**Background**

Packing lines often fill cartons near the floor, while the next machine takes them at waist height. Operators now lift them by hand. They need a flat-belt conveyor that climbs from the low end and finishes in a level run, so that cartons arrive flat.

**Goals**

- Pick up at 360 mm above the floor or lower. Deliver level, at a height set on site between 1,050 and 1,090 mm.
- Carry cartons 200 to 400 mm long, up to 300 mm wide and 200 mm high, with 45 kg spread on the belt, at 12 to 16 m/min.
- Keep the belt gripping without attention while it stretches by 2%.
- Let two fitters change the belt on site within two hours.

**Constraints**

- The discharge end reaches 200 mm into the next machine. Over that length, frame and belt may be 120 mm deep and 450 mm wide.
- The whole conveyor stands in a bay 2,400 by 800 mm, on a floor up to 10 mm out of level.
- Mass: 160 kg at most.
- Site services: a 230 V, 60 Hz single-phase socket and air at 6 bar. Indoors and dry.
- A loaded belt must not run back in a power cut. An emergency stop sits within 700 mm of the discharge end. Gaps beside pulleys that a hand can reach are 4 mm at most, and the drive is guarded.
- Volume: 200 a year. Works cost: 3,000 euros at most.
- The maker is a small metalworking shop. It has no qualified welder and can't pay for moulds or casting patterns.

## Design

Sizes are in millimetres.

## What the climb and the load ask for

The steepest setting is 35 degrees. A carton stays put if its grip exceeds tan 35° = 0.70, so the belt is specified at 0.9 or more. A carton 200 long and 200 high has its centre 100 up, which leans 70 downhill, inside its 100 half length.

The worst pull has all 45 kg on the slope. With bed friction taken as 0.3, it is 441 N × (0.574 + 0.3 × 0.819) = 361 N.

## Where the drive can go

| Choice | Option | Result |
|---|---|---|
| Belts | One belt over a knuckle | Chosen: one drive, no transfer gap |
| | Two belts | A second gearmotor, 15 kg without a brake, and its pulley take the estimated 147 kg past 160 |
| Drive place | Under the slope | Chosen: both ends stay slim |
| | At the discharge end | The reducer alone is 154 tall; the opening allows 120 |
| Gearmotor | Right-angle worm, motor along the slope | Chosen: 705 wide overall |
| | In-line, pointing sideways | The motor's 312 length, brake included, from the same mounting face gives 233 + 312 + 325 = 870, before any gears |
| Tension | Air cylinders | Chosen: constant force |
| | Screws | Tension falls as the belt stretches |
| | Hanging weight | The same 866 N needs 88 kg |

The slope's pulley centres are 1,388 apart and the level run's 870. The level belt stands at 1,095 with the slope at 35 degrees. The belt slides on 5 thick bed plates, carried by cross rails at most 345 apart. Rollers would add many turning parts and nips.

## Getting grip from a slack belt

The return run passes a snub pulley, a 152 drive pulley and a tension pulley, which together give 228 degrees of wrap. Each 40 bore cylinder pulls π/4 × (40² − 16²) × 0.41 = 433 N at 4.1 bar. Two cylinders share two nearly parallel strands, so the slack strand carries 433 N.

With friction taken as 0.3, the pulley can pull 433 × (e^(0.3 × 3.98) − 1), about 1,000 N, against the 361 N needed. The shell is knurled to help.

At 29 rpm and 478 a turn the belt runs at 13.9 m/min. The gearmotor's 77 N m gives 77 / 0.076 = 1,013 N. The key carries 77,000 / 12.5 = 6,160 N on 3 × 42, or 49 MPa. A torque arm ties the reducer to the side plate.

The pulley is a shell, two discs and a shaft, pressed together because the shop can't weld. The tightness is 0.05 at the shaft and 0.09 at the rim, both nominal.

The cylinders have 200 of stroke: 110 back from a new belt and 90 on. A non-return inlet keeps the air in if the supply fails. A hose that burst behind it would still slacken the belt and let the load run back, so the elbow in each cylinder's port has its own non-return valve. Its hand vent lets the air out for a belt change, or after the regulator is turned down. A red rod end block shows through a slit in the last 40 of travel.

## A knuckle that can be set and locked

Both frames turn about the knuckle pulley. Arc slots allow 0 to 35 degrees, and six M8 screws lock them at a radius of 28. Each screw squeezes the knuckle plate on two faces. At 22 N m the preload is about 22 / (0.2 × 0.008) = 13.8 kN. The hold is 12 × 0.15 × 13,800 × 0.028, about 700 N m. Weight and load are estimated at 266 N m at 35 degrees and up to 369 on flatter slopes, still to be tested. These plates are zinc plated, not painted, because paint creeps under a clamp.

Lowering the delivery to 1,050 takes the slope to about 31 degrees and moves the short stand's pivot 47 further from the knuckle. The short stand therefore has castors, and the tall stand has levelling feet. The upper brackets slide in the tall legs' T-slots, 67 down and 242 up. A hoist must carry the conveyor while the knuckle or these brackets are loose.

## Ends that track and draw in

The belt is centred by crowned pulleys. A screw at each side of a tail skews its pulley by up to 6, and cams with 1.5 throw trim the snub pulley. A rack and pinion draws each tail in by 15 for a belt change. One idler, 76 across, serves all five undriven pulley places, which saves set-ups and stock.

## Pieces a small shop can make at 200 a year

| Pieces | Material | Process and what it asks |
|---|---|---|
| Rails, cross rails, legs, mounts, bed plates | 6063-T6 | Extruded, sawn, drilled, anodised; even walls, screw ports in the section |
| Head, side, leg and foot plates | S235 | Laser cut, most drilled, powder coated; stock thickness, masked fits |
| Guards, brackets, stand heads | S235 | Laser cut and bent; inner radius of one thickness |
| Knuckle, pivot and pointer plates, torque arm | S235 | Laser cut, black zinc |
| Clamp bars | S235 | Sawn flat bar, drilled, tapped, zinc |
| Idlers | 6061-T6 | Turned from tube; a shoulder for each bearing |
| Roller fillers | 6061-T6 | Turned from bar; a 0.8 web, which the roller's axle traps |
| Cylinder and guard blocks | 6061-T6 | Sawn flat bar, drilled, anodised |
| Spindles, racks, pinions | C45 | Turned or sawn; teeth cut |
| Drive shell, discs, shaft | S355 | Turned; press seats masked from zinc |

The main bought parts are the endless belt, gearmotor, bearings, cylinders, regulator, starter, return roller, feet, castors and fasteners.

## Building around an endless belt

1. Build the slope frame, with racks, pinion and bed plates, then the knuckle.
2. Join the level frame and fit both tails.
3. Hang the drive module: side plates, drive pulley and flange bearings.
4. Put the belt on over the far side, then fit the tension and snub pulleys.
5. Fit guards, cylinders, gearmotor, air and electrics.
6. Fit the stands, then tension and track the belt.

## Check against the brief

| Target | Verdict |
|---|---|
| Pick-up at 360 or lower | Met: 292 at the steepest setting, 328 at the 1,050 setting |
| Level delivery, 1,050 to 1,090 | Met: slope about 31 to 35 degrees |
| Carton width | Met: 350 belt |
| Cartons stay put on the slope | To be tested with dusty cartons |
| 45 kg spread load | Pull met; strength and tipping to be tested |
| 12 to 16 m/min | Met: 13.9 |
| 2% stretch | Met: 90 of travel takes up about 180; 2% of the 5.3 m belt is 106 |
| Belt change in two hours | Not met yet: it needs the trestle described below, and then has to be timed |
| Discharge end 120 deep, 450 wide, 200 long | Met: 102 deep, 404 wide, 218 clear at the levelling feet |
| Bay 2,400 × 800 | Met: 2,144 long at the lowest setting, 705 wide |
| Floor 10 out of level | Met: the castor stems, with the least range, still rise 14 |
| 160 kg | Estimated at 147 with the brake; to be weighed |
| Site services | Met: 230 V, 370 W motor; air used at 4.1 bar |
| Indoors and dry | Met: sealed bearings, coated or plated steel |
| No running back | Met by the sum, with the hold on a loaded belt to be tested. The 60:1 worm alone won't do: 77 N m at 29 rpm is 234 W of the motor's 370, or 63%, and a worm above 50% can run back. So the motor has a spring-applied brake, set by any power cut. Its 4 N m gives 4 × 60 = 240 N m at the drive, against the load's 441 × 0.574 × 0.076 = 19 |
| Emergency stop within 700 | Met: about 510 along the frame |
| Gaps of 4 at most, drive guarded | 2 beside the tail and knuckle pulleys. The bare return roller would have 6 at each end, so a 4 thick filler ring inside each knuckle plate, which comes off with the roller, leaves 6 − 4 = 2. Reach to the roller, partly behind a shield, and into the drive to be tested. The pulleys in the drive stand 8 from the side plates, so if a hand gets to them, they need fillers or closer guards |
| No welds, moulds or casting patterns | Met: the made pieces are extruded, cut, bent or turned, then screwed or pressed together; seven extruded sections do need dies |
| 3,000 euros | Not costed; parts, labour and the dies' share at 200 a year must be priced before release. Served by the shared idler, flat plates, bought gearmotor and absence of welds |

The trade-offs I accept:

- The tails draw in only 15. A belt change also means removing the guards, the tensioners, the snub and tension pulleys and the roller shield, propping the frame and taking off the stand mounts. Loose props could drop it, so a trestle bolted to the near rails must carry it, clear of the belt; its strength and footing have to be worked out.
- Only the tension axle, held in the rod end blocks, ties the two cylinders together. Its slots run along the travel and can't keep them in step, so how far the axle can skew is still open and has to be worked out before release.
- Slopes below about 29 degrees need the stand mounts moved or other legs.
- At the lowest setting the tall legs stand 30 above the belt, outside its edges.

Open points, not yet in the model that follows:

- Trestle for belt changes: it holds up release.

design.py (build123d, millimetres) builds the pieces and their assembly, and ends with product, the parts list, where each made piece names the folder of its shop programs. Its other words: bodies: what moves as one, the first standing still; joins: how the copies of a body hold; joints: a tree, each at 0 in the pose drawn; stops: copies that meet at the end of a range; couples: gears, screws, belts and cables; cables: drawn only; order: each copy with the way it comes from, and how far; show: about six seconds of the product at work; bends: pressed aside as the other moves; carries: the load of its use; yearly: how many are made in a year; spec: the ratings, loads, sizes and flows of such a product; tolerances: datums, sizes and fits that matter, by piece. Part 1 of 3:

FILE: design.py
"""Centre-drive flat belt conveyor: a 35 degree slope, a knuckle and a level section on two stands."""
from math import acos, asin, atan2, cos, degrees, dist, pi, radians, sin, tan

from build123d import *


# Points on the frame are (along the belt, square to it), from the knuckle's axis.
HEIGHT, ANGLE, SLOPE_RUN, LEVEL_RUN = 1055, 35, 1388, 870
BELT_W, BELT_T, FACE = 350, 2, 352
HALF, PLATE, SHEET = 184, 5, 2.5  # the rails' outer faces; plate and sheet thicknesses
OUT = HALF + PLATE
CLEAR = {5: 5.5, 6: 6.6, 8: 9}
CORE = {5: 4.2, 6: 5, 8: 6.8}
HEAD = {5: 8.5, 6: 10, 8: 13}
KEY = {5: 4, 6: 5, 8: 6}
SUNK = 2.24  # a countersunk head, in diameters

# Frame
TOP, SKIRT, BELLY, RAIL_W, WALL = 38, -57, -35.2, 22.5, 3
SLOT, SLOT_W, TEE_W, TEE_D = 26, 9, 14.4, 8.5
HOLLOW = 33.4
SLOT_FLOOR = 5.5  # the cross rails' M5 screws clamp more than their diameter, and so keep their preload
BAR_W, BAR_T, BAR_END, BAR_PITCH, DRIVE_BAR_PITCH = 14, 8, 10, 52, 38
BED_W, BED_T, BED_Y, BED_SCREW = 150, 5, 75.5, 14
SLOPE_CROSS, LEVEL_CROSS = (-200, -545, -890, -1235), (240, 470, 700)
CROSS_L = 2 * (HALF - RAIL_W)

# Tails, from the spindle inward
HEAD_L, FRONT, REAR, RAIL_END, RETRACT = 208, 49, 188, 90, 15
TAB, TAB_W = RAIL_END - RETRACT, 36
CROSSBAR_L = 2 * (HALF - WALL - BAR_T)
COVER_L, COVER_SCREWS = 100, [(22, SLOT), (22, -SLOT)]
MODULE, TEETH, BACKLASH, PINION_UP, JOURNAL, SOCKET, SOCKET_L = 1, 18, 0.1, 5.5, 9.9, 6, 7
BUSH_SEAT, BUSH_D, BUSH_BORE, FLANGE_D, FLANGE_T = 12, 11.9, 10, 15.5, 1
PINION_D, PITCH_LINE, LOCK_THREAD = MODULE * (TEETH + 2), PINION_UP - MODULE * TEETH / 2, 17
PINION_ENDS, PINION_TEETH = (0.5 - HALF, HALF), (WALL + FLANGE_T - HALF, HALF - WALL - FLANGE_T - 0.8)  # the lock screw's end comes first
PINION_AT = (363, 363 - 16 * pi * MODULE)
RACK_W, RACK_H, RACK_FROM, RACK_L, RACK_THREAD = 16, 14, 88, 300, 22
RACK_UP, RACK_Y = PITCH_LINE + MODULE - RACK_H / 2, HALF - RAIL_W / 2
TRACK_UP, TRACK_HEX, TRACK_HEAD, TRACK_THREAD, TRACK_TIP = -7, 8, 7, 20, 6  # the M5 tracking screw sets its side of a tail 6 in or out
RELIEF_D, RELIEF_W, CLIP_GROOVE, CLIP_W, CLIP_AT = 3.8, 1.5, 4, 0.75, WALL + 0.3  # its thread's relief, and the groove for a DIN 6799 clip
WINDOW = (TAB, TAB + TRACK_HEAD + 1, TRACK_UP - 15, TRACK_UP + 15)  # a spanner reaches the tracking screw through it
PIN_D, PIN_L, PIN_AT = 4, 16, 125  # a pin in each rack stops the tail both ways, in a hole of the rail's inner wall
ANVIL_HOLE = 15  # in the outer wall, behind the head plate: an anvil backs the rack while its pin is pressed in
GAPS = [PINION_AT[0] + k * pi * MODULE for k in range(-24, 5)]
SLOPE_RAIL, LEVEL_RAIL = (RAIL_END - SLOPE_RUN, -140), (135, LEVEL_RUN - RAIL_END)
SLOPE_BED, LEVEL_BED = (SLOPE_RAIL[0], -44), (102, LEVEL_RAIL[1])

# Idlers
IDLER_D, IDLER_BORE, SPINDLE_D, SEAT_D, END_D, FLATS = 76, 40, 25, 20, 19.9, 16
BEARING_D, BEARING_W, RING_D = 47, 14, 28.6  # bearing 6204
GROOVE_D, GROOVE_W = 19, 1.3  # DIN 471
IDLER_SEAT, SPINDLE_SEAT = BEARING_D - 0.02, SEAT_D - 0.015  # the middle of N7 for the ring that turns, a sliding g6 for the one that stands
SHOULDER, BREAK, FLOAT = FACE / 2 - BEARING_W, 0.5, 0.3
CROWN, DRIVE_CROWN, TAPER = 0.6, 1, FACE / 4  # each pulley's ends are so much smaller than its middle, which centres the belt
SNUB_THREAD = 20

# Knuckle
SLOPE_BAR, LEVEL_BAR, LOCK_R, LOCK_ANGLES, POINTER = -184, 178, 28, (-18, 102, 222), 36
PIVOT_T = 6
PIVOT_SCREWS, SMALL_SCREW = [(-125, -SLOT), (-88, -SLOT), (-86, SLOT), (-55, SLOT)], (-108, -43)
SUPPORT_SCREWS, SHIELD_SCREWS = [(53, SLOT), (70, SLOT)], [(67, -91), (104, -71)]
ROLLER, ROLLER_D, ROLLER_HEX = (32, -65), 50, 11
FILLER_T, FILLER_WEB = 4, 0.8
TICKS, TICK_R, TICK_W = range(-45, -45 + ANGLE + 1, 5), (53, 61), 0.8
EARTH, KNUCKLE_CLIP = (118, 4), (96, -30)  # on the far plate

# Drive
SIDE_T = 8
SIDE = HALF + SIDE_T  # the side plates' outer faces
DRIVE, SNUB, TAKE_UP, TUBE, DRIVE_CLIP = (-690, -196), (-472, -118), (-640, -78), (-595, -150), (-488, -154)
CAM_HEX, CAM_T, CAM_D, CAM_L, THROW, CLOSE = 18, 6, 13.9, SIDE_T - 0.5, 1.5, 8.4  # a cam at each end skews the snub pulley; a close hole for M8
CAM = (SNUB[0], SNUB[1] - THROW)
STROKE, DRAWN_IN = 200, -550
SIDE_OUTLINE = [(-428, -16), (-798, -16), (-776, -238), (-705, -308), (-428, -155)]
DRIVE_BARS = (-750, -462)
GUARD_LEG, GUARD_SCREW, CLINCH = 22, 13, 6.4  # the hole of an M5 clinch nut
# Each guard: its edge of the side plate, how far it is set back at each end, and its screws' pitch
GUARDS = {"End guard": (1, 43, 3, 50), "Corner guard": (2, 3, 5, 44), "Flat guard": (3, 5, 4, 250), "Nip guard": (4, 4, 65, 24)}
DRIVE_D, SHELL_BORE, DISC_SEAT, DISC_T, DISC_Y = 152, 140, 142, 12, 154
HUB_D, HUB_L, HUB_BORE = 60, FACE / 2 - DISC_Y, 28
DISC_D, HUB_SEAT = DISC_SEAT + 0.09, HUB_BORE + 0.05  # press fits that carry the drive's torque
SHAFT_D, SHAFT_SEAT, SHAFT_BAR, SHAFT_STEP, SHAFT_ENDS = 25, 24.98, 30, FACE / 2 + 2, (-SIDE - 33, SIDE + 129)
KEY_W, KEY_H, KEY_L, KEY_DEEP, KEY_AT = 8, 7, 50, 4, SIDE + 88  # DIN 6885
UNIT_BOLTS = [(38 * cos(radians(a)), 38 * sin(radians(a))) for a in (90, 210, 330)]
COVER_BOLTS = [(48.5 * cos(radians(a)), 48.5 * sin(radians(a))) for a in (30, 150, 270)]
UNIT_FLANGE, COLLAR_D, COLLAR_AT = 11, 38, 28
RING_OD, RING_WALL, RING_L, SPACER_D, SPACER_WALL = 110, 3, 36, 16, 3.5
TUBE_D, TUBE_BORE, SPIGOT, SPIGOT_L = 22, 17, 20, SIDE_T + 0.5
ARM_SCREWS, ARM_Y = [(-550, -156), (-515, -156)], SIDE + RING_L + PLATE
BOX_W, BOX_UP, BOX_DOWN, BOX_T, WORM, SLEEVE_D = 114, 70, 84, 90, 50, 40
BOX_BOLTS = [(42.5, 0), (0, 42.5), (-42.5, 0), (0, -42.5)]
MOTOR_D, MOTOR_FROM, MOTOR_TO = 160, 88, 400
BLOCK_H, BLOCK_OUT, BLOCK_PITCH, CYLINDER_BLOCK, GUARD_BLOCK = 60, 50, 44, (-509, 12), (-779, 12)  # blocks: place, thickness
ROD_OUT, ROD_D, ROD_THREAD, THREAD_L, NOSE_D, BORE, BARREL_D, BARREL_L, CAP, PORT = BLOCK_OUT / 2, 16, 12, 15, 30, 40, 48, 250, 20, 9.73
NOSE_L, NOSE_NUT = 20, (41, 8)  # M30 x 2, and its nut across flats and thick
AIR, SUPPLY = 4, 8  # bores of the air passages and of the supply port
EYE_H, EYE_T, EYE_BACK, EYE_FRONT, THRUST_T = 32, 43, 19, 26, 3
AXLE_HALF = SIDE + ROD_OUT + 10
SLIT_L, SLIT_W = 40, 5  # the red rod end block comes behind it in the last 40 of the stroke: the belt is spent
NOSE_AT = CYLINDER_BLOCK[0] + CYLINDER_BLOCK[1] / 2
STARTER_AT, SOCKET_AT, STOP_AT = 380, Pos(-55, -56, 28) * Rot(0, -90, 0), (-22, -56, 55)
LUG_T, TOOTHED = 0.8, {5: (10, 5.3, 0.6), 8: (15, 8.4, 0.8)}  # DIN 6798 washers, which bite through the paint
WEDGE = (13.5, 8.7, 2.5)  # a pair of M8 wedge lock washers, under the short screws of the reducer and the regulator
CORD_D, CLIP_UP, CLIP_ARM, CLIP_LEGS = 8, 6.3, 12.5, 1.6  # the cord's P-clips
CUT_OUT, PANEL = (27.5, 32), 3  # for an IEC 60320 C14 inlet with fuse

# Stands
LEG, LEG_WALL, LEG_R, PORTS, LEG_SLOT, LEG_SLOT_W = 56, 2.8, 6, 20, 17, 7
LEG_BAR_W, LEG_BAR_L, LEG_WEB = 12, 50, 2.4
MOUNT_W, MOUNT_DROP, MOUNT_FOOT, MOUNT_Y, MOUNT_PITCH, SHORT_MOUNT, TALL_MOUNT = 86, 156, 10, 160, 30, -925, 604
TILT_UP, TILT_DOWN, TILT_W, TILT_R, PIVOT_OFF = 60, 84, 100, 66, 14
LOCK = (TILT_R * sin(radians(ANGLE)), -TILT_R * cos(radians(ANGLE)))
TALL_X, TALL_Y, TALL_FOOT, TALL_TOP, SPLICE, TALL_CROSS = 632, 260, 87, 1075, 656, 200
SHORT_Y, SHORT_FOOT, SHORT_CROSS, LEG_PLATE_T = 212, 182, -55, 10
SHELF_W, SHELF_T, TILT_Y, BRACKET_H, BRACKET_L = 76, 4, 185, 94, 69
PIVOTS = (455, HEIGHT - MOUNT_DROP - SHELF_T - TILT_UP)
FOOT_W, FOOT_T, STEM, JOIN_T, JOIN_H = 60, 12, 16, 4, 76
SPLICE_W, SPLICE_T, SPLICE_L = 16, 50, 200
SLEEVE_HOLE = SPACER_D + 0.5  # in one wall of a leg
HEAD_Y = SHORT_Y + LEG / 2 + LEG_PLATE_T + PLATE
WHEEL_D, WHEEL_W, TRAIL, CASTOR_H = 100, 28, 32, 128

LEVEL = Pos(0, 0, HEIGHT)
SLOPE = LEVEL * Rot(0, -ANGLE, 0)
TAILS = (SLOPE * Pos(-SLOPE_RUN, 0, 0), LEVEL * Pos(LEVEL_RUN, 0, 0) * Rot(0, 0, 180))
SHORT_PIVOT = SLOPE * Pos(SHORT_MOUNT, 0, -MOUNT_DROP - TILT_UP)
SHORT_X, SHORT_Z = SHORT_PIVOT.position.X + PIVOT_OFF, SHORT_PIVOT.position.Z
UP, DOWN = (Align.CENTER, Align.CENTER, Align.MIN), (Align.CENTER, Align.CENTER, Align.MAX)


def polar(r, angle):
    return r * cos(radians(angle)), r * sin(radians(angle))


def about(centre, points):
    return [(centre[0] + x, centre[1] + y) for x, y in points]


def pair(x, y, pitch):
    return [(x - pitch / 2, y), (x + pitch / 2, y)]


def clamp_screws(x):
    return pair(x, SLOT, BAR_PITCH) + pair(x, -SLOT, BAR_PITCH)


def block_screws(block):
    return [(block[0], TAKE_UP[1] + s * BLOCK_PITCH / 2) for s in (-1, 1)]


def guard_edge(name):
    """A guard's place on the side plate's rim (y points inward), and its length."""
    k, first, last, _ = GUARDS[name]
    a, b = Vector(SIDE_OUTLINE[k]), Vector(SIDE_OUTLINE[(k + 1) % len(SIDE_OUTLINE)])
    way, length = (b - a).normalized(), round((b - a).length) - first - last
    return Pos(a + way * (first + length / 2)) * Rot(0, 0, degrees(atan2(way.Y, way.X))), length


GUARD_SCREWS = [tuple((guard_edge(name)[0] * Pos(p)).position)[:2] for name in GUARDS for p in pair(0, GUARD_SCREW, GUARDS[name][3])]
DRIVE_SCREWS = [p for x in DRIVE_BARS for p in pair(x, -SLOT, DRIVE_BAR_PITCH)]
LOCK_SCREWS = [polar(LOCK_R, a) for a in LOCK_ANGLES]
TAIL_SCREWS = [(x, n) for x in (FRONT, REAR) for n in (SLOT, -SLOT)]


# Features that many pieces share

def strip(x0, x1, y0, y1, mode=Mode.ADD):
    with Locations(((x0 + x1) / 2, (y0 + y1) / 2)):
        Rectangle(abs(x1 - x0), abs(y1 - y0), mode=mode)


def outline(*points):
    """A polygon, drawn counterclockwise."""
    Polygon(*points, align=None)


def holes(d, points):
    with Locations(*points):
        Circle(d / 2, mode=Mode.SUBTRACT)


def ports(thread, boss, points):
    with Locations(*points):
        Circle(boss / 2)
    holes(CORE[thread], points)


def drill(d, depth, places):
    with Locations(*places):
        Cylinder(d / 2, depth, align=DOWN, mode=Mode.SUBTRACT)


def countersink(thread, places):
    with Locations(*places):
        CounterSinkHole(CLEAR[thread] / 2, SUNK * thread / 2, counter_sink_angle=90)


def spindle_hole(at):
    with BuildSketch(mode=Mode.PRIVATE) as hole:
        Circle(SEAT_D / 2 + 0.15)
        Rectangle(2 * SEAT_D, FLATS + 0.3, mode=Mode.INTERSECT)
    add(Pos(at) * hole.sketch, mode=Mode.SUBTRACT)


def arc_slot(r, start, sweep, width):
    with BuildLine(mode=Mode.PRIVATE) as path:
        CenterArc((0, 0), r, start, sweep)
    SlotArc(path.edge(), width, mode=Mode.SUBTRACT)


def corners(sketch, *points):
    return [sketch.vertices().sort_by_distance((*p, 0))[0] for p in points]


def turned(*points):
    """A piece of this half section (radius, z)."""
    with BuildPart() as piece:
        with BuildSketch(Plane.XZ):
            Polygon(*points, align=None)
        revolve(axis=Axis.Z)
    return piece.part


def blind_thread(d, deep):
    """A tapped hole from z = 0 down, with its drill's run-on and point."""
    core = CORE[d] / 2
    return turned((0, 0), (0, -deep - 4 - 0.6 * core), (core, -deep - 4), (core, -deep), (d / 2, -deep), (d / 2, 0))


def mirrored(half):
    return half + [(r, -z) for r, z in reversed(half)]


def profile(section, length, thread=None, points=(), deep=0):
    """A length of extrusion about z = 0, with its screw ports tapped at both ends."""
    with BuildPart() as piece:
        extrude(section, length / 2, both=True)
        if thread:
            drill(thread, deep, [Pos(x, y, s * length / 2) * Rot(90 - 90 * s, 0, 0) for x, y in points for s in (-1, 1)])
    return piece.part


def bent(t, x0, x1, leg0, leg1):
    """The section of a sheet on z = 0 whose ends stand up, at an inner radius of one thickness."""
    with BuildSketch(Plane.XZ) as section:
        for x, leg, s in (x0, leg0, 1), (x1, leg1, -1):
            if leg:
                strip(x, x + s * t, 0, leg)
        strip(x0, x1, 0, t)
        for x, leg, s in (x0, leg0, 1), (x1, leg1, -1):
            if leg:
                fillet(corners(section, (x + s * t, t)), t)
                fillet(corners(section, (x, 0)), 2 * t)
    return section.sketch


# Frame

def rail_section():
    with BuildSketch() as section:
        strip(0, RAIL_W, BELLY, TOP)
        strip(0, HALF - BED_Y - BED_W / 2 - 0.5, TOP - BED_T, TOP)
        strip(0, WALL, SKIRT, BELLY)
        fillet(corners(section, (0, TOP), (0, SKIRT), (RAIL_W, BELLY), (WALL, BELLY)), 1.5)
        strip(WALL, RAIL_W - WALL, -HOLLOW / 2, HOLLOW / 2, Mode.SUBTRACT)
        for n in SLOT, -SLOT:  # T-slots, deepened for the heads of the cross rails' screws
            strip(0, RAIL_W - SLOT_FLOOR, n - SLOT_W / 2, n + SLOT_W / 2, Mode.SUBTRACT)
            strip(WALL, WALL + TEE_D, n - TEE_W / 2, n + TEE_W / 2, Mode.SUBTRACT)
    return section.sketch


def rail(span, cross, tail, pinion, hand):
    inside, inward = Rot(0, 90, 0), 1 if tail < 0 else -1
    pinion, pin, stop = (tail + inward * x for x in (pinion, PIN_AT, PIN_AT + RETRACT / 2))
    with BuildPart() as piece:
        extrude(Pos(0, 0, hand * sum(span) / 2) * rail_section(), (span[1] - span[0]) / 2, both=True)
        drill(CLEAR[5], SLOT_FLOOR, [Pos(RAIL_W, n, hand * x) * inside for x in cross for n in (SLOT, -SLOT)])
        drill(PINION_D + 1, WALL, [Pos(RAIL_W, PINION_UP, hand * pinion) * inside])
        drill(PIN_D + RETRACT, WALL, [Pos(RAIL_W, TRACK_UP, hand * stop) * inside])
        drill(BUSH_SEAT, WALL, [Pos(WALL, PINION_UP, hand * pinion) * inside])
        drill(ANVIL_HOLE, WALL, [Pos(WALL, TRACK_UP, hand * pin) * inside])
    return piece.part


def make_slope_rail(hand):
    return rail(SLOPE_RAIL, SLOPE_CROSS, -SLOPE_RUN, PINION_AT[0], hand)


def make_level_rail(hand):
    return rail(LEVEL_RAIL, LEVEL_CROSS, LEVEL_RUN, PINION_AT[1], hand)


def cross_rail_section():
    with BuildSketch() as section:
        Rectangle(WALL + 1, 2 * SLOT)
        strip(0, BED_SCREW + 8, TOP - BED_T - 6, TOP - BED_T)
        ports(5, 10, [(0, SLOT), (0, -SLOT)])
    return section.sketch


def make_cross_rail():
    with BuildPart() as piece:
        add(profile(cross_rail_section(), CROSS_L, 5, [(0, SLOT), (0, -SLOT)], 16))
        drill(5, 6, [Pos(BED_SCREW, TOP - BED_T, z) * Rot(-90, 0, 0) for z in (-BED_Y, BED_Y)])
    return piece.part


def make_bed_plate(span, cross):
    with BuildPart() as piece:
        with BuildSketch():
            strip(*span, -BED_W / 2, BED_W / 2)
        extrude(amount=-BED_T)
        countersink(5, [(x + BED_SCREW, 0) for x in cross])
    return piece.part


def make_clamp_bar(pitch, first=8):
    with BuildPart() as piece:
        with BuildSketch():
            Rectangle(pitch + 2 * BAR_END, BAR_W)
            holes(first, [(-pitch / 2, 0)])
            holes(8, [(pitch / 2, 0)])
        extrude(amount=-BAR_T)
    return piece.part


def make_tail_bar():
    return make_clamp_bar(REAR - FRONT, CLEAR[8])


# Tails

def nose(r, length):
    with BuildSketch(mode=Mode.PRIVATE) as shape:
        Circle(r)
        outline((0, r), polar(r, 232), (8, SKIRT), (length, SKIRT), (length, r))
        fillet(corners(shape, (length, SKIRT), (length, r)), 4)
        fillet(corners(shape, (8, SKIRT)), 16)
    add(shape.sketch)


def make_head_plate(covered=False):
    with BuildPart() as piece:
        with BuildSketch():
            nose(TOP + BELT_T, HEAD_L)
            spindle_hole((0, 0))
            holes(CLEAR[8], TAIL_SCREWS)
            strip(*WINDOW, Mode.SUBTRACT)
            if covered:
                holes(5, COVER_SCREWS)
        extrude(amount=PLATE)
    return piece.part


def make_nose_cover():
    with BuildPart() as piece:
        with BuildSketch():
            nose(TOP + 7, COVER_L)
            holes(CLEAR[8], TAIL_SCREWS[:2])
            holes(CLEAR[5], COVER_SCREWS)
            strip(*WINDOW, Mode.SUBTRACT)
        extrude(amount=PLATE)
    return piece.part


def make_inner_plate():
    with BuildPart() as piece:
        extrude(bent(WALL, FRONT, TAB, 0, RAIL_W), TAB_W / 2, both=True)
        with BuildSketch():
            with Locations((FRONT + 2, 0)):
                RectangleRounded(24, 2 * TOP, 3)
        extrude(amount=WALL)
        drill(CLEAR[8], WALL, [(*p, WALL) for p in TAIL_SCREWS[:2]])
        drill(CLEAR[5], WALL, [Pos(TAB, n, RAIL_W / 2) * Rot(0, 90, 0) for n in (TRACK_UP, -TRACK_UP)])
    return piece.part


def make_nip_filler():  # closes the gap beside a tail pulley to 2, and the inner plate keeps it from turning
    r = TOP - 0.5
    with BuildPart() as piece:
        with BuildSketch() as shape:
            Circle(r)
            strip(0, FRONT - BAR_END - 0.2, -r, r)
            fillet(shape.vertices().group_by(Axis.X)[-1], 2)
            holes(SEAT_D + 0.25, [(0, 0)])
            holes(CLEAR[6], COVER_SCREWS)  # room for the tips of the nose cover's screws
        extrude(amount=PIVOT_T)
    return piece.part


def make_tracking_screw():  # its hexagon pushes the inner plate's tab, and its clip draws it back; the head plate's screws then hold the setting
    r, neck, groove, end = 2.5, RELIEF_D / 2, CLIP_GROOVE / 2, TRACK_HEAD + TRACK_THREAD
    with BuildPart() as piece:
        add(turned((0, -TRACK_TIP), (r - BREAK, -TRACK_TIP), (r, BREAK - TRACK_TIP), (r, -CLIP_AT - CLIP_W), (groove, -CLIP_AT - CLIP_W), (groove, -CLIP_AT), (r, -CLIP_AT),
                   (r, TRACK_HEAD), (neck, TRACK_HEAD), (neck, TRACK_HEAD + RELIEF_W), (r, TRACK_HEAD + RELIEF_W), (r, end - BREAK), (r - BREAK, end), (0, end)))
        add(hexagon(TRACK_HEX, 0, TRACK_HEAD))
    return piece.part


def crossbar_section():
    with BuildSketch() as section:
        strip(FRONT - 2, FRONT + 2, -SLOT, SLOT)
        strip(FRONT - 5, FRONT + 5, SLOT, TOP)
        strip(FRONT - 25, FRONT + 20, TOP - 4, TOP)  # its lip ends within 4 of the pulley
        ports(8, 16, TAIL_SCREWS[:2])
    return section.sketch


def make_crossbar():
    return profile(crossbar_section(), CROSSBAR_L, 8, TAIL_SCREWS[:2], 20)

def make_rack():
    flank, gap = tan(radians(20)) * MODULE, pi * MODULE / 4 + BACKLASH / 2
    with BuildPart() as piece:
        with BuildSketch(Plane.XZ):
            strip(RACK_FROM, RACK_FROM + RACK_L, RACK_UP - RACK_H / 2, RACK_UP + RACK_H / 2)
            with Locations(*[(x, PITCH_LINE) for x in GAPS]):
                Polygon((1.25 * flank - gap, -1.25 * MODULE), (gap - 1.25 * flank, -1.25 * MODULE), (gap + flank, MODULE), (-gap - flank, MODULE), align=None, mode=Mode.SUBTRACT)
        extrude(amount=RACK_W / 2, both=True)
        add(Pos(RACK_FROM, 0, TRACK_UP) * Rot(0, -90, 0) * blind_thread(5, RACK_THREAD), mode=Mode.SUBTRACT)
        drill(PIN_D, RACK_W, [Pos(PIN_AT, -RACK_W / 2, TRACK_UP) * ACROSS])
    return piece.part

def make_pinion():
    r = MODULE * TEETH / 2
    base, root = r * cos(radians(20)), r - 1.25 * MODULE

    def flank(radius, side):
        roll = acos(min(1, base / radius))
        return polar(radius, side * (degrees((pi * MODULE / 2 - BACKLASH) / (2 * r) + tan(radians(20)) - tan(roll) + roll) - 20))

    with BuildSketch() as tooth:
        with BuildLine():
            for s in -1, 1:
                Polyline((0, 0), flank(base, s))
                ThreePointArc(flank(base, s), flank(r, s), flank(r + MODULE, s))
            RadiusArc(flank(r + MODULE, 1), flank(r + MODULE, -1), r + MODULE)
        make_face()
    with BuildPart() as piece:
        with BuildSketch(Plane.XY.offset(PINION_TEETH[0])):
            Circle(root)
            with PolarLocations(0, TEETH):
                add(tooth.sketch)
        extrude(amount=PINION_TEETH[1] - PINION_TEETH[0])
        with Locations((0, 0, PINION_ENDS[0])):
            Cylinder(JOURNAL / 2, PINION_ENDS[1] - PINION_ENDS[0], align=UP)
        with BuildSketch(Plane.XY.offset(HALF)):  # socket for a hexagon key
            RegularPolygon(SOCKET / 2, 6, major_radius=False)
        extrude(amount=-SOCKET_L, mode=Mode.SUBTRACT)
        add(Pos(0, 0, HALF) * turned((0, 0), (0, -SOCKET_L - 4.8), (SOCKET / 2 - 0.05, -SOCKET_L - 3), (SOCKET / 2 - 0.05, 0)), mode=Mode.SUBTRACT)
        add(Pos(0, 0, PINION_ENDS[0]) * UNDER * blind_thread(6, LOCK_THREAD), mode=Mode.SUBTRACT)
    return piece.part


def make_pinion_bush():  # the pinion's lock screw draws its flange against the rail's wall
    r = BUSH_BORE / 2
    return turned((r, -FLANGE_T), (FLANGE_D / 2, -FLANGE_T), (FLANGE_D / 2, 0), (BUSH_D / 2, 0), (BUSH_D / 2, WALL - 0.2), (BUSH_D / 2 - 0.2, WALL), (r, WALL))


# Idlers

def crowned(r, crown):
    """A pulley's face, from one end to the start of its straight middle."""
    rim, end = r - crown / 2, FACE / 2
    return [(rim - BREAK, end), (rim, end - BREAK), (r, end - TAPER)]


def make_idler():
    r, seat, end = IDLER_D / 2, IDLER_SEAT / 2, FACE / 2
    return turned(*mirrored([(IDLER_BORE / 2, SHOULDER), (seat, SHOULDER), (seat, end - BREAK), (seat + BREAK, end), *crowned(r, CROWN)]))


def spindle(end):
    r, seat, tip, groove = SPINDLE_D / 2, SPINDLE_SEAT / 2, END_D / 2, FACE / 2
    return turned(*mirrored([(0, end), (tip - BREAK, end), (tip, end - BREAK), (tip, groove + GROOVE_W), (GROOVE_D / 2, groove + GROOVE_W),
                             (GROOVE_D / 2, groove), (seat, groove), (seat, SHOULDER - FLOAT), (r, SHOULDER - FLOAT)]))


def make_spindle():
    with BuildPart() as piece:
        add(spindle(OUT))
        with Locations(*[(0, s * (FLATS + SEAT_D) / 2, z * (HALF + PLATE / 2)) for s in (-1, 1) for z in (-1, 1)]):
            Box(SPINDLE_D, SEAT_D, PLATE, mode=Mode.SUBTRACT)
    return piece.part


def make_snub_spindle():  # it ties the side plates together, and drops out between them once its two screws are drawn
    with BuildPart() as piece:
        add(spindle(HALF))
        with Locations(Pos(0, 0, HALF), Pos(0, 0, -HALF) * UNDER):
            add(blind_thread(8, SNUB_THREAD), mode=Mode.SUBTRACT)
    return piece.part


def make_tension_axle():
    return spindle(AXLE_HALF)


# Knuckle

def make_knuckle_plate(hand):
    end = LEVEL_BAR + BAR_PITCH / 2 + 11
    with BuildPart() as piece:
        with BuildSketch() as shape:
            Circle(TOP)
            outline((0, TOP), (-30, -20), (-5, -81), (22, -104), (88, -104), (130, SKIRT), (end, SKIRT), (end, TOP))
            fillet(corners(shape, (-5, -81), (22, -104), (88, -104)), 15)
            fillet(corners(shape, (130, SKIRT), (end, SKIRT), (end, TOP)), 4)
            spindle_hole((0, 0))
            for a in LOCK_ANGLES:
                arc_slot(LOCK_R, a, ANGLE, CLEAR[8])
            holes(CLEAR[8], clamp_screws(LEVEL_BAR))
            holes(CLEAR[6], SUPPORT_SCREWS)
            holes(CLEAR[5], SHIELD_SCREWS)
            if hand < 0:
                holes(5, [EARTH, KNUCKLE_CLIP])
            with Locations(ROLLER):
                RegularPolygon(ROLLER_HEX / 2 + 0.15, 6, major_radius=False, mode=Mode.SUBTRACT)
        extrude(amount=PLATE)
        with BuildSketch(Plane.XY.offset(PLATE / 2 * (1 + hand))):  # the angle scale, a tick each 5 degrees
            with Locations(*[Rot(0, 0, a) * Pos(sum(TICK_R) / 2, 0) for a in TICKS]):
                Rectangle(TICK_R[1] - TICK_R[0], TICK_W)
        extrude(amount=0.3, both=True, mode=Mode.SUBTRACT)
    return piece.part


def make_slope_plate():
    end = SLOPE_BAR - BAR_PITCH / 2 - 12
    with BuildPart() as piece:
        with BuildSketch() as shape:
            outline((end, TOP), (end, SKIRT), (-76, SKIRT), (-60, -38), (-40, 0), (-22, TOP))
            fillet(corners(shape, (end, TOP), (end, SKIRT), (-76, SKIRT), (-22, TOP)), 4)
            Circle(TOP + 4, mode=Mode.SUBTRACT)
            holes(CLEAR[8], clamp_screws(SLOPE_BAR))
            holes(CLEAR[6], PIVOT_SCREWS)
            holes(CLEAR[5], [SMALL_SCREW])
        extrude(amount=PLATE)
    return piece.part


def make_pivot_plate():
    r, end, low = TOP - 0.5, SLOPE_RAIL[1] + 3, SMALL_SCREW[1] - 6
    with BuildPart() as piece:
        with BuildSketch() as shape:
            Circle(r)
            outline((0, r), (end, r), (end, low), (-100, low), (-75, -r), (0, -r))
            fillet(corners(shape, (end, r), (end, low), (-100, low), (-75, -r)), 4)
            holes(SEAT_D + 0.25, [(0, 0)])
            holes(6, PIVOT_SCREWS)
            holes(8, LOCK_SCREWS)
            holes(5, [SMALL_SCREW])
        extrude(amount=PIVOT_T)
    return piece.part


def make_pointer_plate():
    with BuildPart() as piece:
        with BuildSketch() as shape:
            Rectangle(2 * POINTER, 2 * POINTER)
            fillet(corners(shape, (-POINTER, POINTER), (-POINTER, -POINTER)), 14)
            fillet(corners(shape, (POINTER, POINTER)), 5)
            fillet(corners(shape, (POINTER, -POINTER)), 1)  # this corner points at the scale
            holes(CLOSE, LOCK_SCREWS)  # it bears on the screws, so that the knuckle plate is gripped on both faces
        extrude(amount=PLATE)
    return piece.part


def support_section():
    with BuildSketch() as section:
        strip(42, LEVEL_BED[0] - 4, TOP - 4, TOP)
        for x, n in SUPPORT_SCREWS:
            strip(x - 2.5, x + 2.5, n, TOP)
        ports(6, 12, SUPPORT_SCREWS)
    return section.sketch


def make_support_rail():
    return profile(support_section(), 2 * HALF, 6, SUPPORT_SCREWS, 15)


def shield_section():
    path = [(28, -95), (46, -95), *SHIELD_SCREWS, (SHIELD_SCREWS[1][0], -46)]
    with BuildSketch() as section:
        for a, b in zip(path, path[1:]):
            SlotCenterPoint((Vector(a) + Vector(b)) / 2, b, WALL)
        ports(5, 10, SHIELD_SCREWS)
    return section.sketch


def make_roller_shield():
    return profile(shield_section(), 2 * HALF, 5, SHIELD_SCREWS, 15)


def make_roller_filler():  # closes the gap beside the return roller to 2; the shoulder of the roller's axle traps its web against the knuckle plate
    r, shoulder, hole = ROLLER_D / 2 - 0.5, 9.3, 6.7
    return turned((hole, 0), (r, 0), (r, FILLER_T), (shoulder, FILLER_T), (shoulder, FILLER_WEB), (hole, FILLER_WEB))


# Drive

def make_side_plate():
    with BuildPart() as piece:
        with BuildSketch() as shape:
            outline(*SIDE_OUTLINE)
            fillet(shape.vertices(), 6)
            with Locations((DRAWN_IN - STROKE, TAKE_UP[1])):  # open behind the guard block, where the tension pulley comes out
                SlotCenterToCenter(2 * STROKE + 1, SEAT_D + 0.4, mode=Mode.SUBTRACT)
            holes(CAM_D + 0.3, [CAM])
            holes(SHAFT_BAR + 6, [DRIVE])
            holes(SPIGOT + 0.3, [TUBE])
            holes(CLEAR[8], DRIVE_SCREWS)
            holes(CLEAR[5], GUARD_SCREWS)
            holes(8, about(DRIVE, UNIT_BOLTS) + ARM_SCREWS)
            holes(6, about(DRIVE, COVER_BOLTS) + block_screws(CYLINDER_BLOCK) + block_screws(GUARD_BLOCK))
            holes(5, [DRIVE_CLIP])
        extrude(amount=SIDE_T)
    return piece.part


def make_tracking_cam():
    r = CAM_D / 2
    with BuildPart() as piece:
        add(hexagon(CAM_HEX, 0, CAM_T))
        add(turned((0, 0), (r, 0), (r, 0.2 - CAM_L), (r - 0.2, -CAM_L), (0, -CAM_L)))
        drill(CLOSE, CAM_T + CAM_L, [(0, THROW, CAM_T)])
    return piece.part


def make_guard(name):
    length = guard_edge(name)[1]
    with BuildPart() as piece:
        extrude(bent(SHEET, -HALF, HALF, GUARD_LEG, GUARD_LEG), length / 2, both=True)
        chamfer(piece.edges().filter_by(Axis.X).group_by(Axis.Z)[-1], GUARD_LEG - 2 * SHEET - 1)
        drill(CLINCH, 2 * HALF, [Pos(HALF, s * GUARDS[name][3] / 2, GUARD_SCREW) * Rot(0, 90, 0) for s in (-1, 1)])
    return piece.part


def make_drive_shell():  # knurled; the discs are pressed in
    r, seat, end = DRIVE_D / 2, DISC_SEAT / 2, FACE / 2
    return turned(*mirrored([(SHELL_BORE / 2, DISC_Y), (seat, DISC_Y), (seat, end - BREAK), (seat + BREAK, end), *crowned(r, DRIVE_CROWN)]))


def ring(d, bore, length):
    with BuildPart() as piece:
        with BuildSketch():
            Circle(d / 2)
            holes(bore, [(0, 0)])
        extrude(amount=length)
    return piece.part


def make_drive_disc():  # rim and bore are turned in one chucking
    r, hub, bore = DISC_D / 2, HUB_D / 2, HUB_BORE / 2
    return turned((bore + BREAK, 0), (r - BREAK, 0), (r, BREAK), (r, DISC_T), (hub, DISC_T), (hub, HUB_L - BREAK), (hub - BREAK, HUB_L), (bore, HUB_L), (bore, BREAK))


def make_drive_shaft():
    r, seat, (far, near) = SHAFT_SEAT / 2, HUB_SEAT / 2, SHAFT_ENDS
    steps = [(SHAFT_BAR / 2, DISC_Y - FLOAT), (seat, DISC_Y - FLOAT), (seat, SHAFT_STEP - 1.5), (seat - 0.4, SHAFT_STEP), (r, SHAFT_STEP)]
    with BuildPart() as piece:
        add(turned((0, far), (r - 1, far), (r, far + 1), *mirrored([(x, -z) for x, z in reversed(steps)]), (r, near - 1), (r - 1, near), (0, near)))
        with BuildSketch(Plane.YZ.offset(SHAFT_D / 2 - KEY_DEEP)):
            with Locations((0, KEY_AT)):
                SlotOverall(KEY_L, KEY_W, rotation=90)
        extrude(amount=KEY_DEEP, mode=Mode.SUBTRACT)
    return piece.part


def make_hose_tube():  # of plastic, so that the cord passes both side plates without touching metal
    return turned(*mirrored([(TUBE_BORE / 2, SIDE), (SPIGOT / 2, SIDE), (SPIGOT / 2, SIDE - SPIGOT_L), (TUBE_D / 2, SIDE - SPIGOT_L)]))


def make_spacer_ring():
    return ring(RING_OD, RING_OD - 2 * RING_WALL, RING_L)


def make_arm_spacer():
    return ring(SPACER_D, SPACER_D - 2 * SPACER_WALL, RING_L)


def make_bearing_cover():
    with BuildPart() as piece:
        with BuildSketch():
            Circle(RING_OD / 2 + 2)
            holes(CLEAR[6], COVER_BOLTS)
        extrude(amount=PLATE)
    return piece.part


def make_torque_arm():
    (x, n), r = ARM_SCREWS[1], RING_OD / 2 + 1
    with BuildPart() as piece:
        with BuildSketch():
            with Locations(DRIVE):
                Circle(r)
            SlotCenterPoint(((DRIVE[0] + x) / 2, n), (x, n), 2 * (DRIVE[1] + r - n))
            holes(SLEEVE_D + 10, [DRIVE])
            holes(CLEAR[8], about(DRIVE, BOX_BOLTS) + ARM_SCREWS)
        extrude(amount=PLATE)
    return piece.part


def block(t):
    with BuildPart() as piece:
        Box(t, BLOCK_H, BLOCK_OUT, align=UP)
        drill(CLEAR[6], BLOCK_OUT, [(0, s * BLOCK_PITCH / 2, BLOCK_OUT) for s in (-1, 1)])
    return piece.part


def make_guard_block():
    return block(GUARD_BLOCK[1])


def make_cylinder_block():
    t = CYLINDER_BLOCK[1]
    with BuildPart() as piece:
        add(block(t))
        drill(NOSE_D + 0.5, t, [Pos(t / 2, 0, ROD_OUT) * Rot(0, 90, 0)])  # the cylinder's M30 x 2 nose, which its nut holds with the port down
    return piece.part


def make_rod_end_block():
    with BuildPart() as piece:
        with BuildSketch():
            strip(-EYE_BACK, EYE_FRONT, -EYE_H / 2, EYE_H / 2)
            holes(SEAT_D, [(0, 0)])
        extrude(amount=EYE_T / 2, both=True)
        drill(ROD_THREAD, EYE_FRONT, [Pos(EYE_FRONT, 0, 0) * Rot(0, 90, 0)])  # M12 x 1.25, the rod's end
        drill(6, EYE_BACK, [Pos(-EYE_BACK, 0, 0) * Rot(0, -90, 0)])
    return piece.part


def make_rod_guard():
    half, leg = BLOCK_H / 2 + 2 * SHEET + 0.5, BLOCK_OUT + SHEET - 1
    first = GUARD_BLOCK[0] - GUARD_BLOCK[1] / 2 - 4
    with BuildPart() as piece:
        extrude(Pos(0, (first + NOSE_AT) / 2) * bent(SHEET, -half, half, leg, leg), (NOSE_AT - first) / 2, both=True)
        drill(CLEAR[6], SHEET, [(s * BLOCK_PITCH / 2, b[0], SHEET) for b in (GUARD_BLOCK, CYLINDER_BLOCK) for s in (-1, 1)])
        with BuildSketch():
            with Locations((EYE_H / 2 - SLIT_W / 2, DRAWN_IN + EYE_FRONT - SLIT_L / 2)):
                SlotOverall(SLIT_L, SLIT_W, rotation=90)
        extrude(amount=SHEET, mode=Mode.SUBTRACT)
    return piece.part


# Stands

LEG_PORTS = [(-PORTS, 0), (PORTS, 0)]
BOLTS = [z + LOCK[1] / 2 for z in PIVOTS]  # heights of the brackets' middles


def leg_section():
    with BuildSketch() as section:
        RectangleRounded(LEG, LEG, LEG_R)
        RectangleRounded(LEG - 2 * LEG_WALL, LEG - 2 * LEG_WALL, LEG_R - LEG_WALL, mode=Mode.SUBTRACT)
        for s in -1, 1:
            strip(s * PORTS, s * LEG / 2, -6, 6)
        ports(6, 14, LEG_PORTS)
        lip, deep, half = LEG / 2 - LEG_WALL, BAR_T + 1, LEG_BAR_W / 2 + 0.2
        for s in -1, 1:  # two T-slots in each of two faces; their walls guide the splice bar
            for t in -1, 1:
                strip(s * (LEG_SLOT - half - LEG_WEB), s * (LEG / 2 - 2), t * (lip - deep - LEG_WEB), t * lip)
                strip(s * (LEG_SLOT - half), s * (LEG_SLOT + half), t * (lip - deep), t * lip, Mode.SUBTRACT)
                strip(s * LEG_SLOT - LEG_SLOT_W / 2, s * LEG_SLOT + LEG_SLOT_W / 2, t * lip, t * LEG / 2, Mode.SUBTRACT)
    return section.sketch


def leg(low, high, tapped, cross=(), splice=()):
    outside = Pos(0, -LEG / 2, 0) * Rot(90, 0, 0)
    with BuildPart() as piece:
        extrude(Pos(0, 0, low) * leg_section(), high - low)
        drill(6, 20, [Pos(x, y, tapped) * Rot(180 * (tapped == low), 0, 0) for x, y in LEG_PORTS])
        for d, depth, heights in (CLEAR[6], LEG, cross), (SLEEVE_HOLE, LEG_WALL, cross), (CLEAR[6], LEG_WALL, splice):
            for z in heights:
                drill(d, depth, [Pos(0, 0, z) * outside])
    return piece.part


def make_lower_leg():
    return leg(TALL_FOOT + FOOT_T, SPLICE, TALL_FOOT + FOOT_T, (TALL_CROSS - PORTS, TALL_CROSS + PORTS), [SPLICE - PORTS])


def make_upper_leg():
    return leg(SPLICE, TALL_TOP, TALL_TOP, (), [SPLICE + PORTS])


def make_short_leg():
    return leg(SHORT_FOOT + FOOT_T, round(SHORT_Z) + 22, SHORT_FOOT + FOOT_T, [SHORT_Z + SHORT_CROSS + s * PORTS for s in (-1, 1)])


def make_cross_member(y):
    return profile(leg_section(), 2 * y - LEG, 6, LEG_PORTS, 24)


def make_splice_bar():
    with BuildPart() as piece:
        Box(SPLICE_W, SPLICE_L, SPLICE_T, align=DOWN)
        drill(6, SPLICE_T, [(0, -PORTS), (0, PORTS)])
    return piece.part


def small_plate(w, h, t, r, d, points):
    with BuildPart() as piece:
        with BuildSketch():
            RectangleRounded(w, h, r)
            holes(d, points)
        extrude(amount=t)
    return piece.part


def make_joining_plate():
    return small_plate(LEG - 4, JOIN_H, JOIN_T, 6, CLEAR[6], [(0, -PORTS), (0, PORTS)])


def make_crush_sleeve():  # keeps a through bolt from squashing the leg
    return ring(SPACER_D, SPACER_D - 2 * SPACER_WALL, LEG - LEG_WALL)


def make_washer_plate():
    return small_plate(48, 68, JOIN_T, 4, CLEAR[6], pair(0, 0, 2 * LEG_SLOT))


def make_leg_clamp_bar():
    with BuildPart() as piece:
        Box(LEG_BAR_W, LEG_BAR_L, BAR_T, align=DOWN)
        drill(6, BAR_T, [(0, 0)])
    return piece.part


def make_foot_plate():
    with BuildPart() as piece:
        add(small_plate(FOOT_W + 4, FOOT_W, FOOT_T, LEG_R, STEM, [(0, 0)]))
        countersink(6, [(x, y, FOOT_T) for x, y in LEG_PORTS])
    return piece.part


def make_leg_cap():
    with BuildPart() as piece:
        with BuildSketch():
            RectangleRounded(LEG, LEG, LEG_R)
        extrude(amount=PLATE)
        countersink(6, [(x, y, PLATE) for x, y in LEG_PORTS])
    return piece.part


def make_leg_plate(hand):
    with BuildPart() as piece:
        with BuildSketch() as shape:
            outline((-13, 16), (-13, -60), (2, -87), (28, -87), (50, -62), (50, -30), (30, 16))
            fillet(shape.vertices(), 5)
            holes(8, [(0, 0), LOCK])
        extrude(amount=hand * LEG_PLATE_T, dir=(0, 0, 1))
        countersink(6, [Pos(PIVOT_OFF, SHORT_CROSS + s * PORTS, hand * LEG_PLATE_T) * Rot(90 - 90 * hand, 0, 0) for s in (-1, 1)])
    return piece.part

def tilt_plate(width, flange):
    with BuildPart() as piece:
        extrude(bent(PLATE, 0, TILT_UP, 0, flange + 20), width / 2, both=True)
        with BuildSketch() as shape:
            Circle(TILT_DOWN)
            strip(-TILT_DOWN, 0, -TILT_W / 2, TILT_W / 2, Mode.INTERSECT)
            fillet(shape.vertices().group_by(Axis.X)[0], 12)
            outline((0, -TILT_W / 2), (TILT_UP - 30, -width / 2), (TILT_UP - 30, width / 2), (0, TILT_W / 2))
            arc_slot(TILT_R, 180 - ANGLE, 2 * ANGLE, CLEAR[8])
        extrude(amount=PLATE)
        drill(CLEAR[8], PLATE, [(0, 0, PLATE)])
        with BuildSketch(Plane.YZ.offset(TILT_UP)):
            with Locations((0, flange)):
                SlotCenterToCenter(MOUNT_PITCH + 2 * PIVOT_OFF, CLEAR[6])
        extrude(amount=-PLATE, mode=Mode.SUBTRACT)
    return piece.part


def make_tilt_plate():
    return tilt_plate(SHELF_W + 4, TILT_Y - MOUNT_Y)


def make_stand_head():
    return tilt_plate(TILT_W, HEAD_Y - MOUNT_Y)

def make_leg_bracket():
    outer, pivot = TALL_Y + LEG / 2 + PLATE, PLATE + LEG / 2 - PIVOT_OFF
    with BuildPart() as piece:
        extrude(bent(PLATE, TILT_Y, outer, BRACKET_L, BRACKET_L), BRACKET_H / 2, both=True)
        fillet(piece.edges().filter_by(Axis.X).group_by(Axis.Z)[-1], 5)
        drill(CLEAR[6], PLATE, [Pos(outer, 0, PLATE + LEG / 2 + s * LEG_SLOT) * Rot(0, 90, 0) for s in (-1, 1)])
        drill(CLEAR[8], PLATE, [Pos(TILT_Y, s * LOCK[1] / 2, z) * Rot(0, -90, 0) for s in (-1, 1) for z in (pivot, pivot + LOCK[0])])
    return piece.part


def make_shelf():
    with BuildPart() as piece:
        with BuildSketch():
            RectangleRounded(SHELF_W, 2 * TILT_Y, 3)
            with Locations((0, -MOUNT_Y), (0, MOUNT_Y)):
                SlotCenterToCenter(MOUNT_PITCH + 2 * PIVOT_OFF, CLEAR[6], mode=Mode.SUBTRACT)
            with GridLocations(MOUNT_PITCH, 96, 2, 3):
                SlotOverall(80, CLEAR[6], rotation=90, mode=Mode.SUBTRACT)
        extrude(amount=SHELF_T)
    return piece.part


def mount_section():
    foot = -MOUNT_DROP + MOUNT_FOOT
    with BuildSketch() as section:
        outline((0, 10 - SLOT), (-PLATE, 10 - SLOT), (-PLATE, SKIRT + 8), (-PLATE - 1, SKIRT), (-PLATE - 1, -MOUNT_DROP), (HALF - MOUNT_Y + 12, -MOUNT_DROP),
                (HALF - MOUNT_Y + 12, foot), (0, foot), (0, SKIRT - 6), (WALL + 1, SKIRT - 6), (WALL + 1, SKIRT), (0, SKIRT))
        fillet(corners(section, (0, foot), (-PLATE - 1, -MOUNT_DROP)), 4)
    return section.sketch


def make_stand_mount():
    outside = Rot(0, 90, 0)
    with BuildPart() as piece:
        add(profile(mount_section(), MOUNT_W))
        drill(CLEAR[8], PLATE, [Pos(0, -SLOT, s * BAR_PITCH / 2) * outside for s in (-1, 1)])
        drill(CLEAR[5], PLATE + 1, [Pos(0, -108, s * 30) * outside for s in (-1, 1)])
        drill(6, MOUNT_FOOT, [Pos(HALF - MOUNT_Y, -MOUNT_DROP, s * MOUNT_PITCH / 2) * Rot(90, 0, 0) for s in (-1, 1)])
    return piece.part


# Bought parts

def hexagon(across, z0, z1):
    with BuildPart() as piece:
        with BuildSketch(Plane.XY.offset(z0)):
            RegularPolygon(across / 2, 6, major_radius=False)
        extrude(amount=z1 - z0)
    return piece.part


def make_screw(spec):
    kind, size = spec.split(" M")
    d, length = map(int, size.split("x"))
    r, key, tip = d / 2, KEY[d], [(0, -length), (0.4 * d, -length), (d / 2, 0.1 * d - length)]
    with BuildPart() as screw:
        if kind == "ISO4762":
            add(turned(*tip, (r, 0), (HEAD[d] / 2, 0), (HEAD[d] / 2, 0.9 * d), (HEAD[d] / 2 - 0.1 * d, d), (0, d)))
            add(hexagon(key, 0.45 * d, d), mode=Mode.SUBTRACT)
        elif kind == "ISO10642":
            add(turned(*tip, (r, r - SUNK * r), (SUNK * r, 0), (0, 0)))
            add(hexagon(key - 1, -0.4 * d, 0), mode=Mode.SUBTRACT)
        else:
            add(turned(*tip, (r, 0), (0, 0)))
            add(hexagon(r, -r, 0), mode=Mode.SUBTRACT)
    return screw.part


def make_nut(d):
    across, h = {6: (10, 5.2), 8: (13, 6.8), 16: (24, 14.8), NOSE_D: NOSE_NUT}[d]
    with BuildPart() as nut:
        add(hexagon(across, 0, h))
        Hole(d / 2)
    return nut.part


def make_clinch_nut():
    return turned((2.5, -0.9), (CLINCH / 2, -0.9), (CLINCH / 2, 0), (4.35, 0), (4.35, 2), (2.5, 2))


def make_circlip():
    with BuildPart() as clip:
        with BuildSketch():
            with Locations((0, 0.5)):
                Circle(11.6)
            strip(-5.8, 5.8, -12.5, 0)
            holes(GROOVE_D, [(0, 0)])
            holes(2, pair(0, -10.8, 7.6))
            strip(-1.8, 1.8, -14, 0, Mode.SUBTRACT)
        extrude(amount=1.2)
    return clip.part


def make_tracking_clip():
    with BuildPart() as clip:
        with BuildSketch():
            Circle(4.5)
            holes(CLIP_GROOVE, [(0, 0)])
            strip(0, 5, -1.65, 1.65, Mode.SUBTRACT)
        extrude(amount=0.7)
    return clip.part


def make_spring_pin():
    wall = 0.8
    with BuildPart() as pin:
        Cylinder(PIN_D / 2, PIN_L, align=DOWN)
        chamfer(pin.edges().filter_by(GeomType.CIRCLE), 0.75, wall / 2)
        Hole(PIN_D / 2 - wall)
        Box(0.48, PIN_D, PIN_L, align=(Align.CENTER, Align.MAX, Align.MAX), mode=Mode.SUBTRACT)
    return pin.part


def make_cord_clip():
    with BuildPart() as clip:
        with BuildSketch(Plane.XZ):
            strip(-CLIP_ARM, 6, 0, CLIP_LEGS)
            with Locations((-CLIP_ARM, CLIP_UP)):
                Circle(CLIP_UP)
            holes(CORD_D, [(-CLIP_ARM, CLIP_UP)])
        extrude(amount=6, both=True)
        drill(5.3, CLIP_LEGS, [(0, 0, CLIP_LEGS)])
    return clip.part


def make_outer_ring():
    r = RING_D / 2 + 0.05
    return turned((r, 0.3), (21, 0.3), (21, 0), (BEARING_D / 2, 0), (BEARING_D / 2, BEARING_W), (21, BEARING_W), (21, BEARING_W - 0.3), (r, BEARING_W - 0.3))


def make_roller_axle():
    with BuildPart() as axle:
        add(hexagon(ROLLER_HEX, -OUT - 3, OUT + 3))
        add(turned(*mirrored([(0, HALF - 1), (9, HALF - 1), (9, 178.2), (7.5, 178.2)])))
    return axle.part


def make_roller_tube():
    return turned(*mirrored([(7.55, 178), (ROLLER_D / 2 - 1, 178), (ROLLER_D / 2, 177)]))


def make_unit_housing():
    with BuildPart() as housing:
        with BuildSketch():
            for p in UNIT_BOLTS:
                SlotCenterPoint((p[0] / 2, p[1] / 2), p, 20)
            holes(CLEAR[8], UNIT_BOLTS)
        extrude(amount=UNIT_FLANGE)
        Cylinder(30, 22, align=UP)
        add(turned((0, 0), (17.05, 0), (17.05, 6.9), (21, 6.9), (21, 17.1), (17.05, 17.1), (17.05, 22), (0, 22)), mode=Mode.SUBTRACT)
    return housing.part


def make_unit_ring():
    r, low = SHAFT_D / 2, 2
    with BuildPart() as inner:
        add(turned((r, low), (17, low), (17, 7), (20, 7), (20, 17), (17, 17), (17, 23), (COLLAR_D / 2, 23), (COLLAR_D / 2, 33), (r, 33)))
        drill(6, 10, [Pos(COLLAR_D / 2, 0, COLLAR_AT) * Rot(0, 90, 0)])
    return inner.part


def make_key():
    with BuildPart() as key:
        with BuildSketch(Plane.YZ.offset(SHAFT_D / 2 - KEY_DEEP)):
            with Locations((0, KEY_AT)):
                SlotOverall(KEY_L, KEY_W, rotation=90)
        extrude(amount=KEY_H)
    return key.part


def sleeve_blank(play):
    r = SLEEVE_D / 2 + play
    return turned((0, 0), (r, 0), (r, 30 - play), (r + 15, 30 - play), (r + 15, 60 + play), (r, 60 + play), (r, BOX_T), (0, BOX_T))


def make_reducer():
    centre = (0, (BOX_UP - BOX_DOWN) / 2)
    with BuildPart() as box:
        with BuildSketch():
            with Locations(centre):
                RectangleRounded(BOX_W, BOX_UP + BOX_DOWN, 4)
        extrude(amount=BOX_T)
        with BuildSketch(Plane.XY.offset(BOX_T)):  # the cast face lies deep between rim and boss
            with Locations(centre):
                RectangleRounded(BOX_W - 12, BOX_UP + BOX_DOWN - 14, 4)
            Circle(52, mode=Mode.SUBTRACT)
            strip(-BOX_W, BOX_W, -WORM - 10, -WORM - 6, Mode.SUBTRACT)
        extrude(amount=-10, mode=Mode.SUBTRACT)
        add(Pos(BOX_W / 2, -WORM, BOX_T / 2) * Rot(0, 90, 0) * turned((0, 0), (34, 0), (40, 12), (66, 22), (80, 22), (80, MOTOR_FROM - BOX_W / 2), (0, MOTOR_FROM - BOX_W / 2)))
        add(sleeve_blank(0.1), mode=Mode.SUBTRACT)
        drill(8, 15, [Pos(*p, z) * Rot(180 * (z == 0), 0, 0) for p in BOX_BOLTS for z in (0, BOX_T)])
    return box.part


def make_sleeve():
    with BuildPart() as sleeve:
        add(sleeve_blank(0))
        with BuildSketch():
            Circle(SHAFT_D / 2 + 0.01)
            strip(0, SHAFT_D / 2 + 3.3, -KEY_W / 2, KEY_W / 2)
        extrude(amount=BOX_T, mode=Mode.SUBTRACT)
    return sleeve.part


def make_motor():  # a single-phase induction motor with a cage rotor, a capacitor and, under the fan cowl, a spring-applied brake
    r, axis = MOTOR_D / 2, Pos(0, -WORM, BOX_T / 2)
    with BuildPart() as motor:
        add(axis * Rot(0, 90, 0) * turned((0, MOTOR_FROM), (r, MOTOR_FROM), (r, 112), (r - 1.5, 113), (r - 1.5, 290), (r + 6, 290), (r + 6, MOTOR_TO), (0, MOTOR_TO)))
        fillet(motor.edges().group_by(Axis.X)[-1], 22)  # fan cowl
        with BuildSketch(Plane.XY.offset(BOX_T / 2)):  # capacitor cover
            with Locations((205, -WORM + 14)):
                RectangleRounded(116, 54, 10)
        extrude(amount=r + 22)
        fillet(motor.edges().group_by(Axis.Z)[-1], 9)
        with BuildSketch(Plane.XZ.offset(WORM)):  # terminal box
            with Locations((238, BOX_T / 2 + 4)):
                RectangleRounded(66, 66, 6)
        extrude(amount=-r - 46)
        with Locations((244, r - WORM + 24, BOX_T / 2 + 37), (312, -WORM, BOX_T / 2 + r + 4)):  # blanking plug, cowl screw
            Cylinder(7, 5, align=UP)
        with Locations(Pos(205, r - WORM + 30, BOX_T / 2 - 8) * Rot(0, -90, 0)):  # cable gland
            Cylinder(8, 12, align=UP)
        with Locations(*[axis * Rot(a, 0, 0) * Pos(MOTOR_FROM, 0, r - 6) * Rot(0, 90, 0) for a in (45, 135, 225, 315)]):  # bolt bosses of the 56C face
            Cylinder(9, 20, align=UP)
    return motor.part


def make_reducer_cover():
    with BuildPart() as cover:
        add(turned((0, 12), (27, 12), (27, 0), (51, 0), (51, 4), (33, 4), (31, 13), (29, 15), (0, 15)))
        drill(CLEAR[8], 4, [(*p, 4) for p in BOX_BOLTS])
    return cover.part


def make_cylinder():
    r, rod, rear = BARREL_D / 2, ROD_D / 2 + 0.1, -BARREL_L
    with BuildPart() as body:
        add(turned((rod, NOSE_L), (NOSE_D / 2, NOSE_L), (NOSE_D / 2, 0), (r, 0), (r, -CAP), (r - 1, -CAP - 2), (r - 1, rear + CAP + 2), (r, rear + CAP),
                   (r, rear + 2), (r - 2, rear), (0, rear), (0, rear + CAP), (BORE / 2, rear + CAP), (BORE / 2, -CAP), (rod, -CAP)))
        drill(PORT, 13, [Pos(r, 0, -CAP / 2) * Rot(0, 90, 0)])
        drill(AIR, CAP / 2, [(r - 10, 0, -CAP / 2), (0, 0, rear + CAP / 2), (0, 0, rear + CAP)])  # port to the rod's side, vent behind the piston
    return body.part


def make_rod():
    """Drawn right in."""
    low, high, end = CAP - BARREL_L, -CAP - STROKE, NOSE_AT - DRAWN_IN - EYE_FRONT
    return turned((0, low), (BORE / 2 - 0.1, low), (BORE / 2 - 0.1, high), (ROD_D / 2, high), (ROD_D / 2, end), (ROD_THREAD / 2, end), (ROD_THREAD / 2, end + THREAD_L), (0, end + THREAD_L))
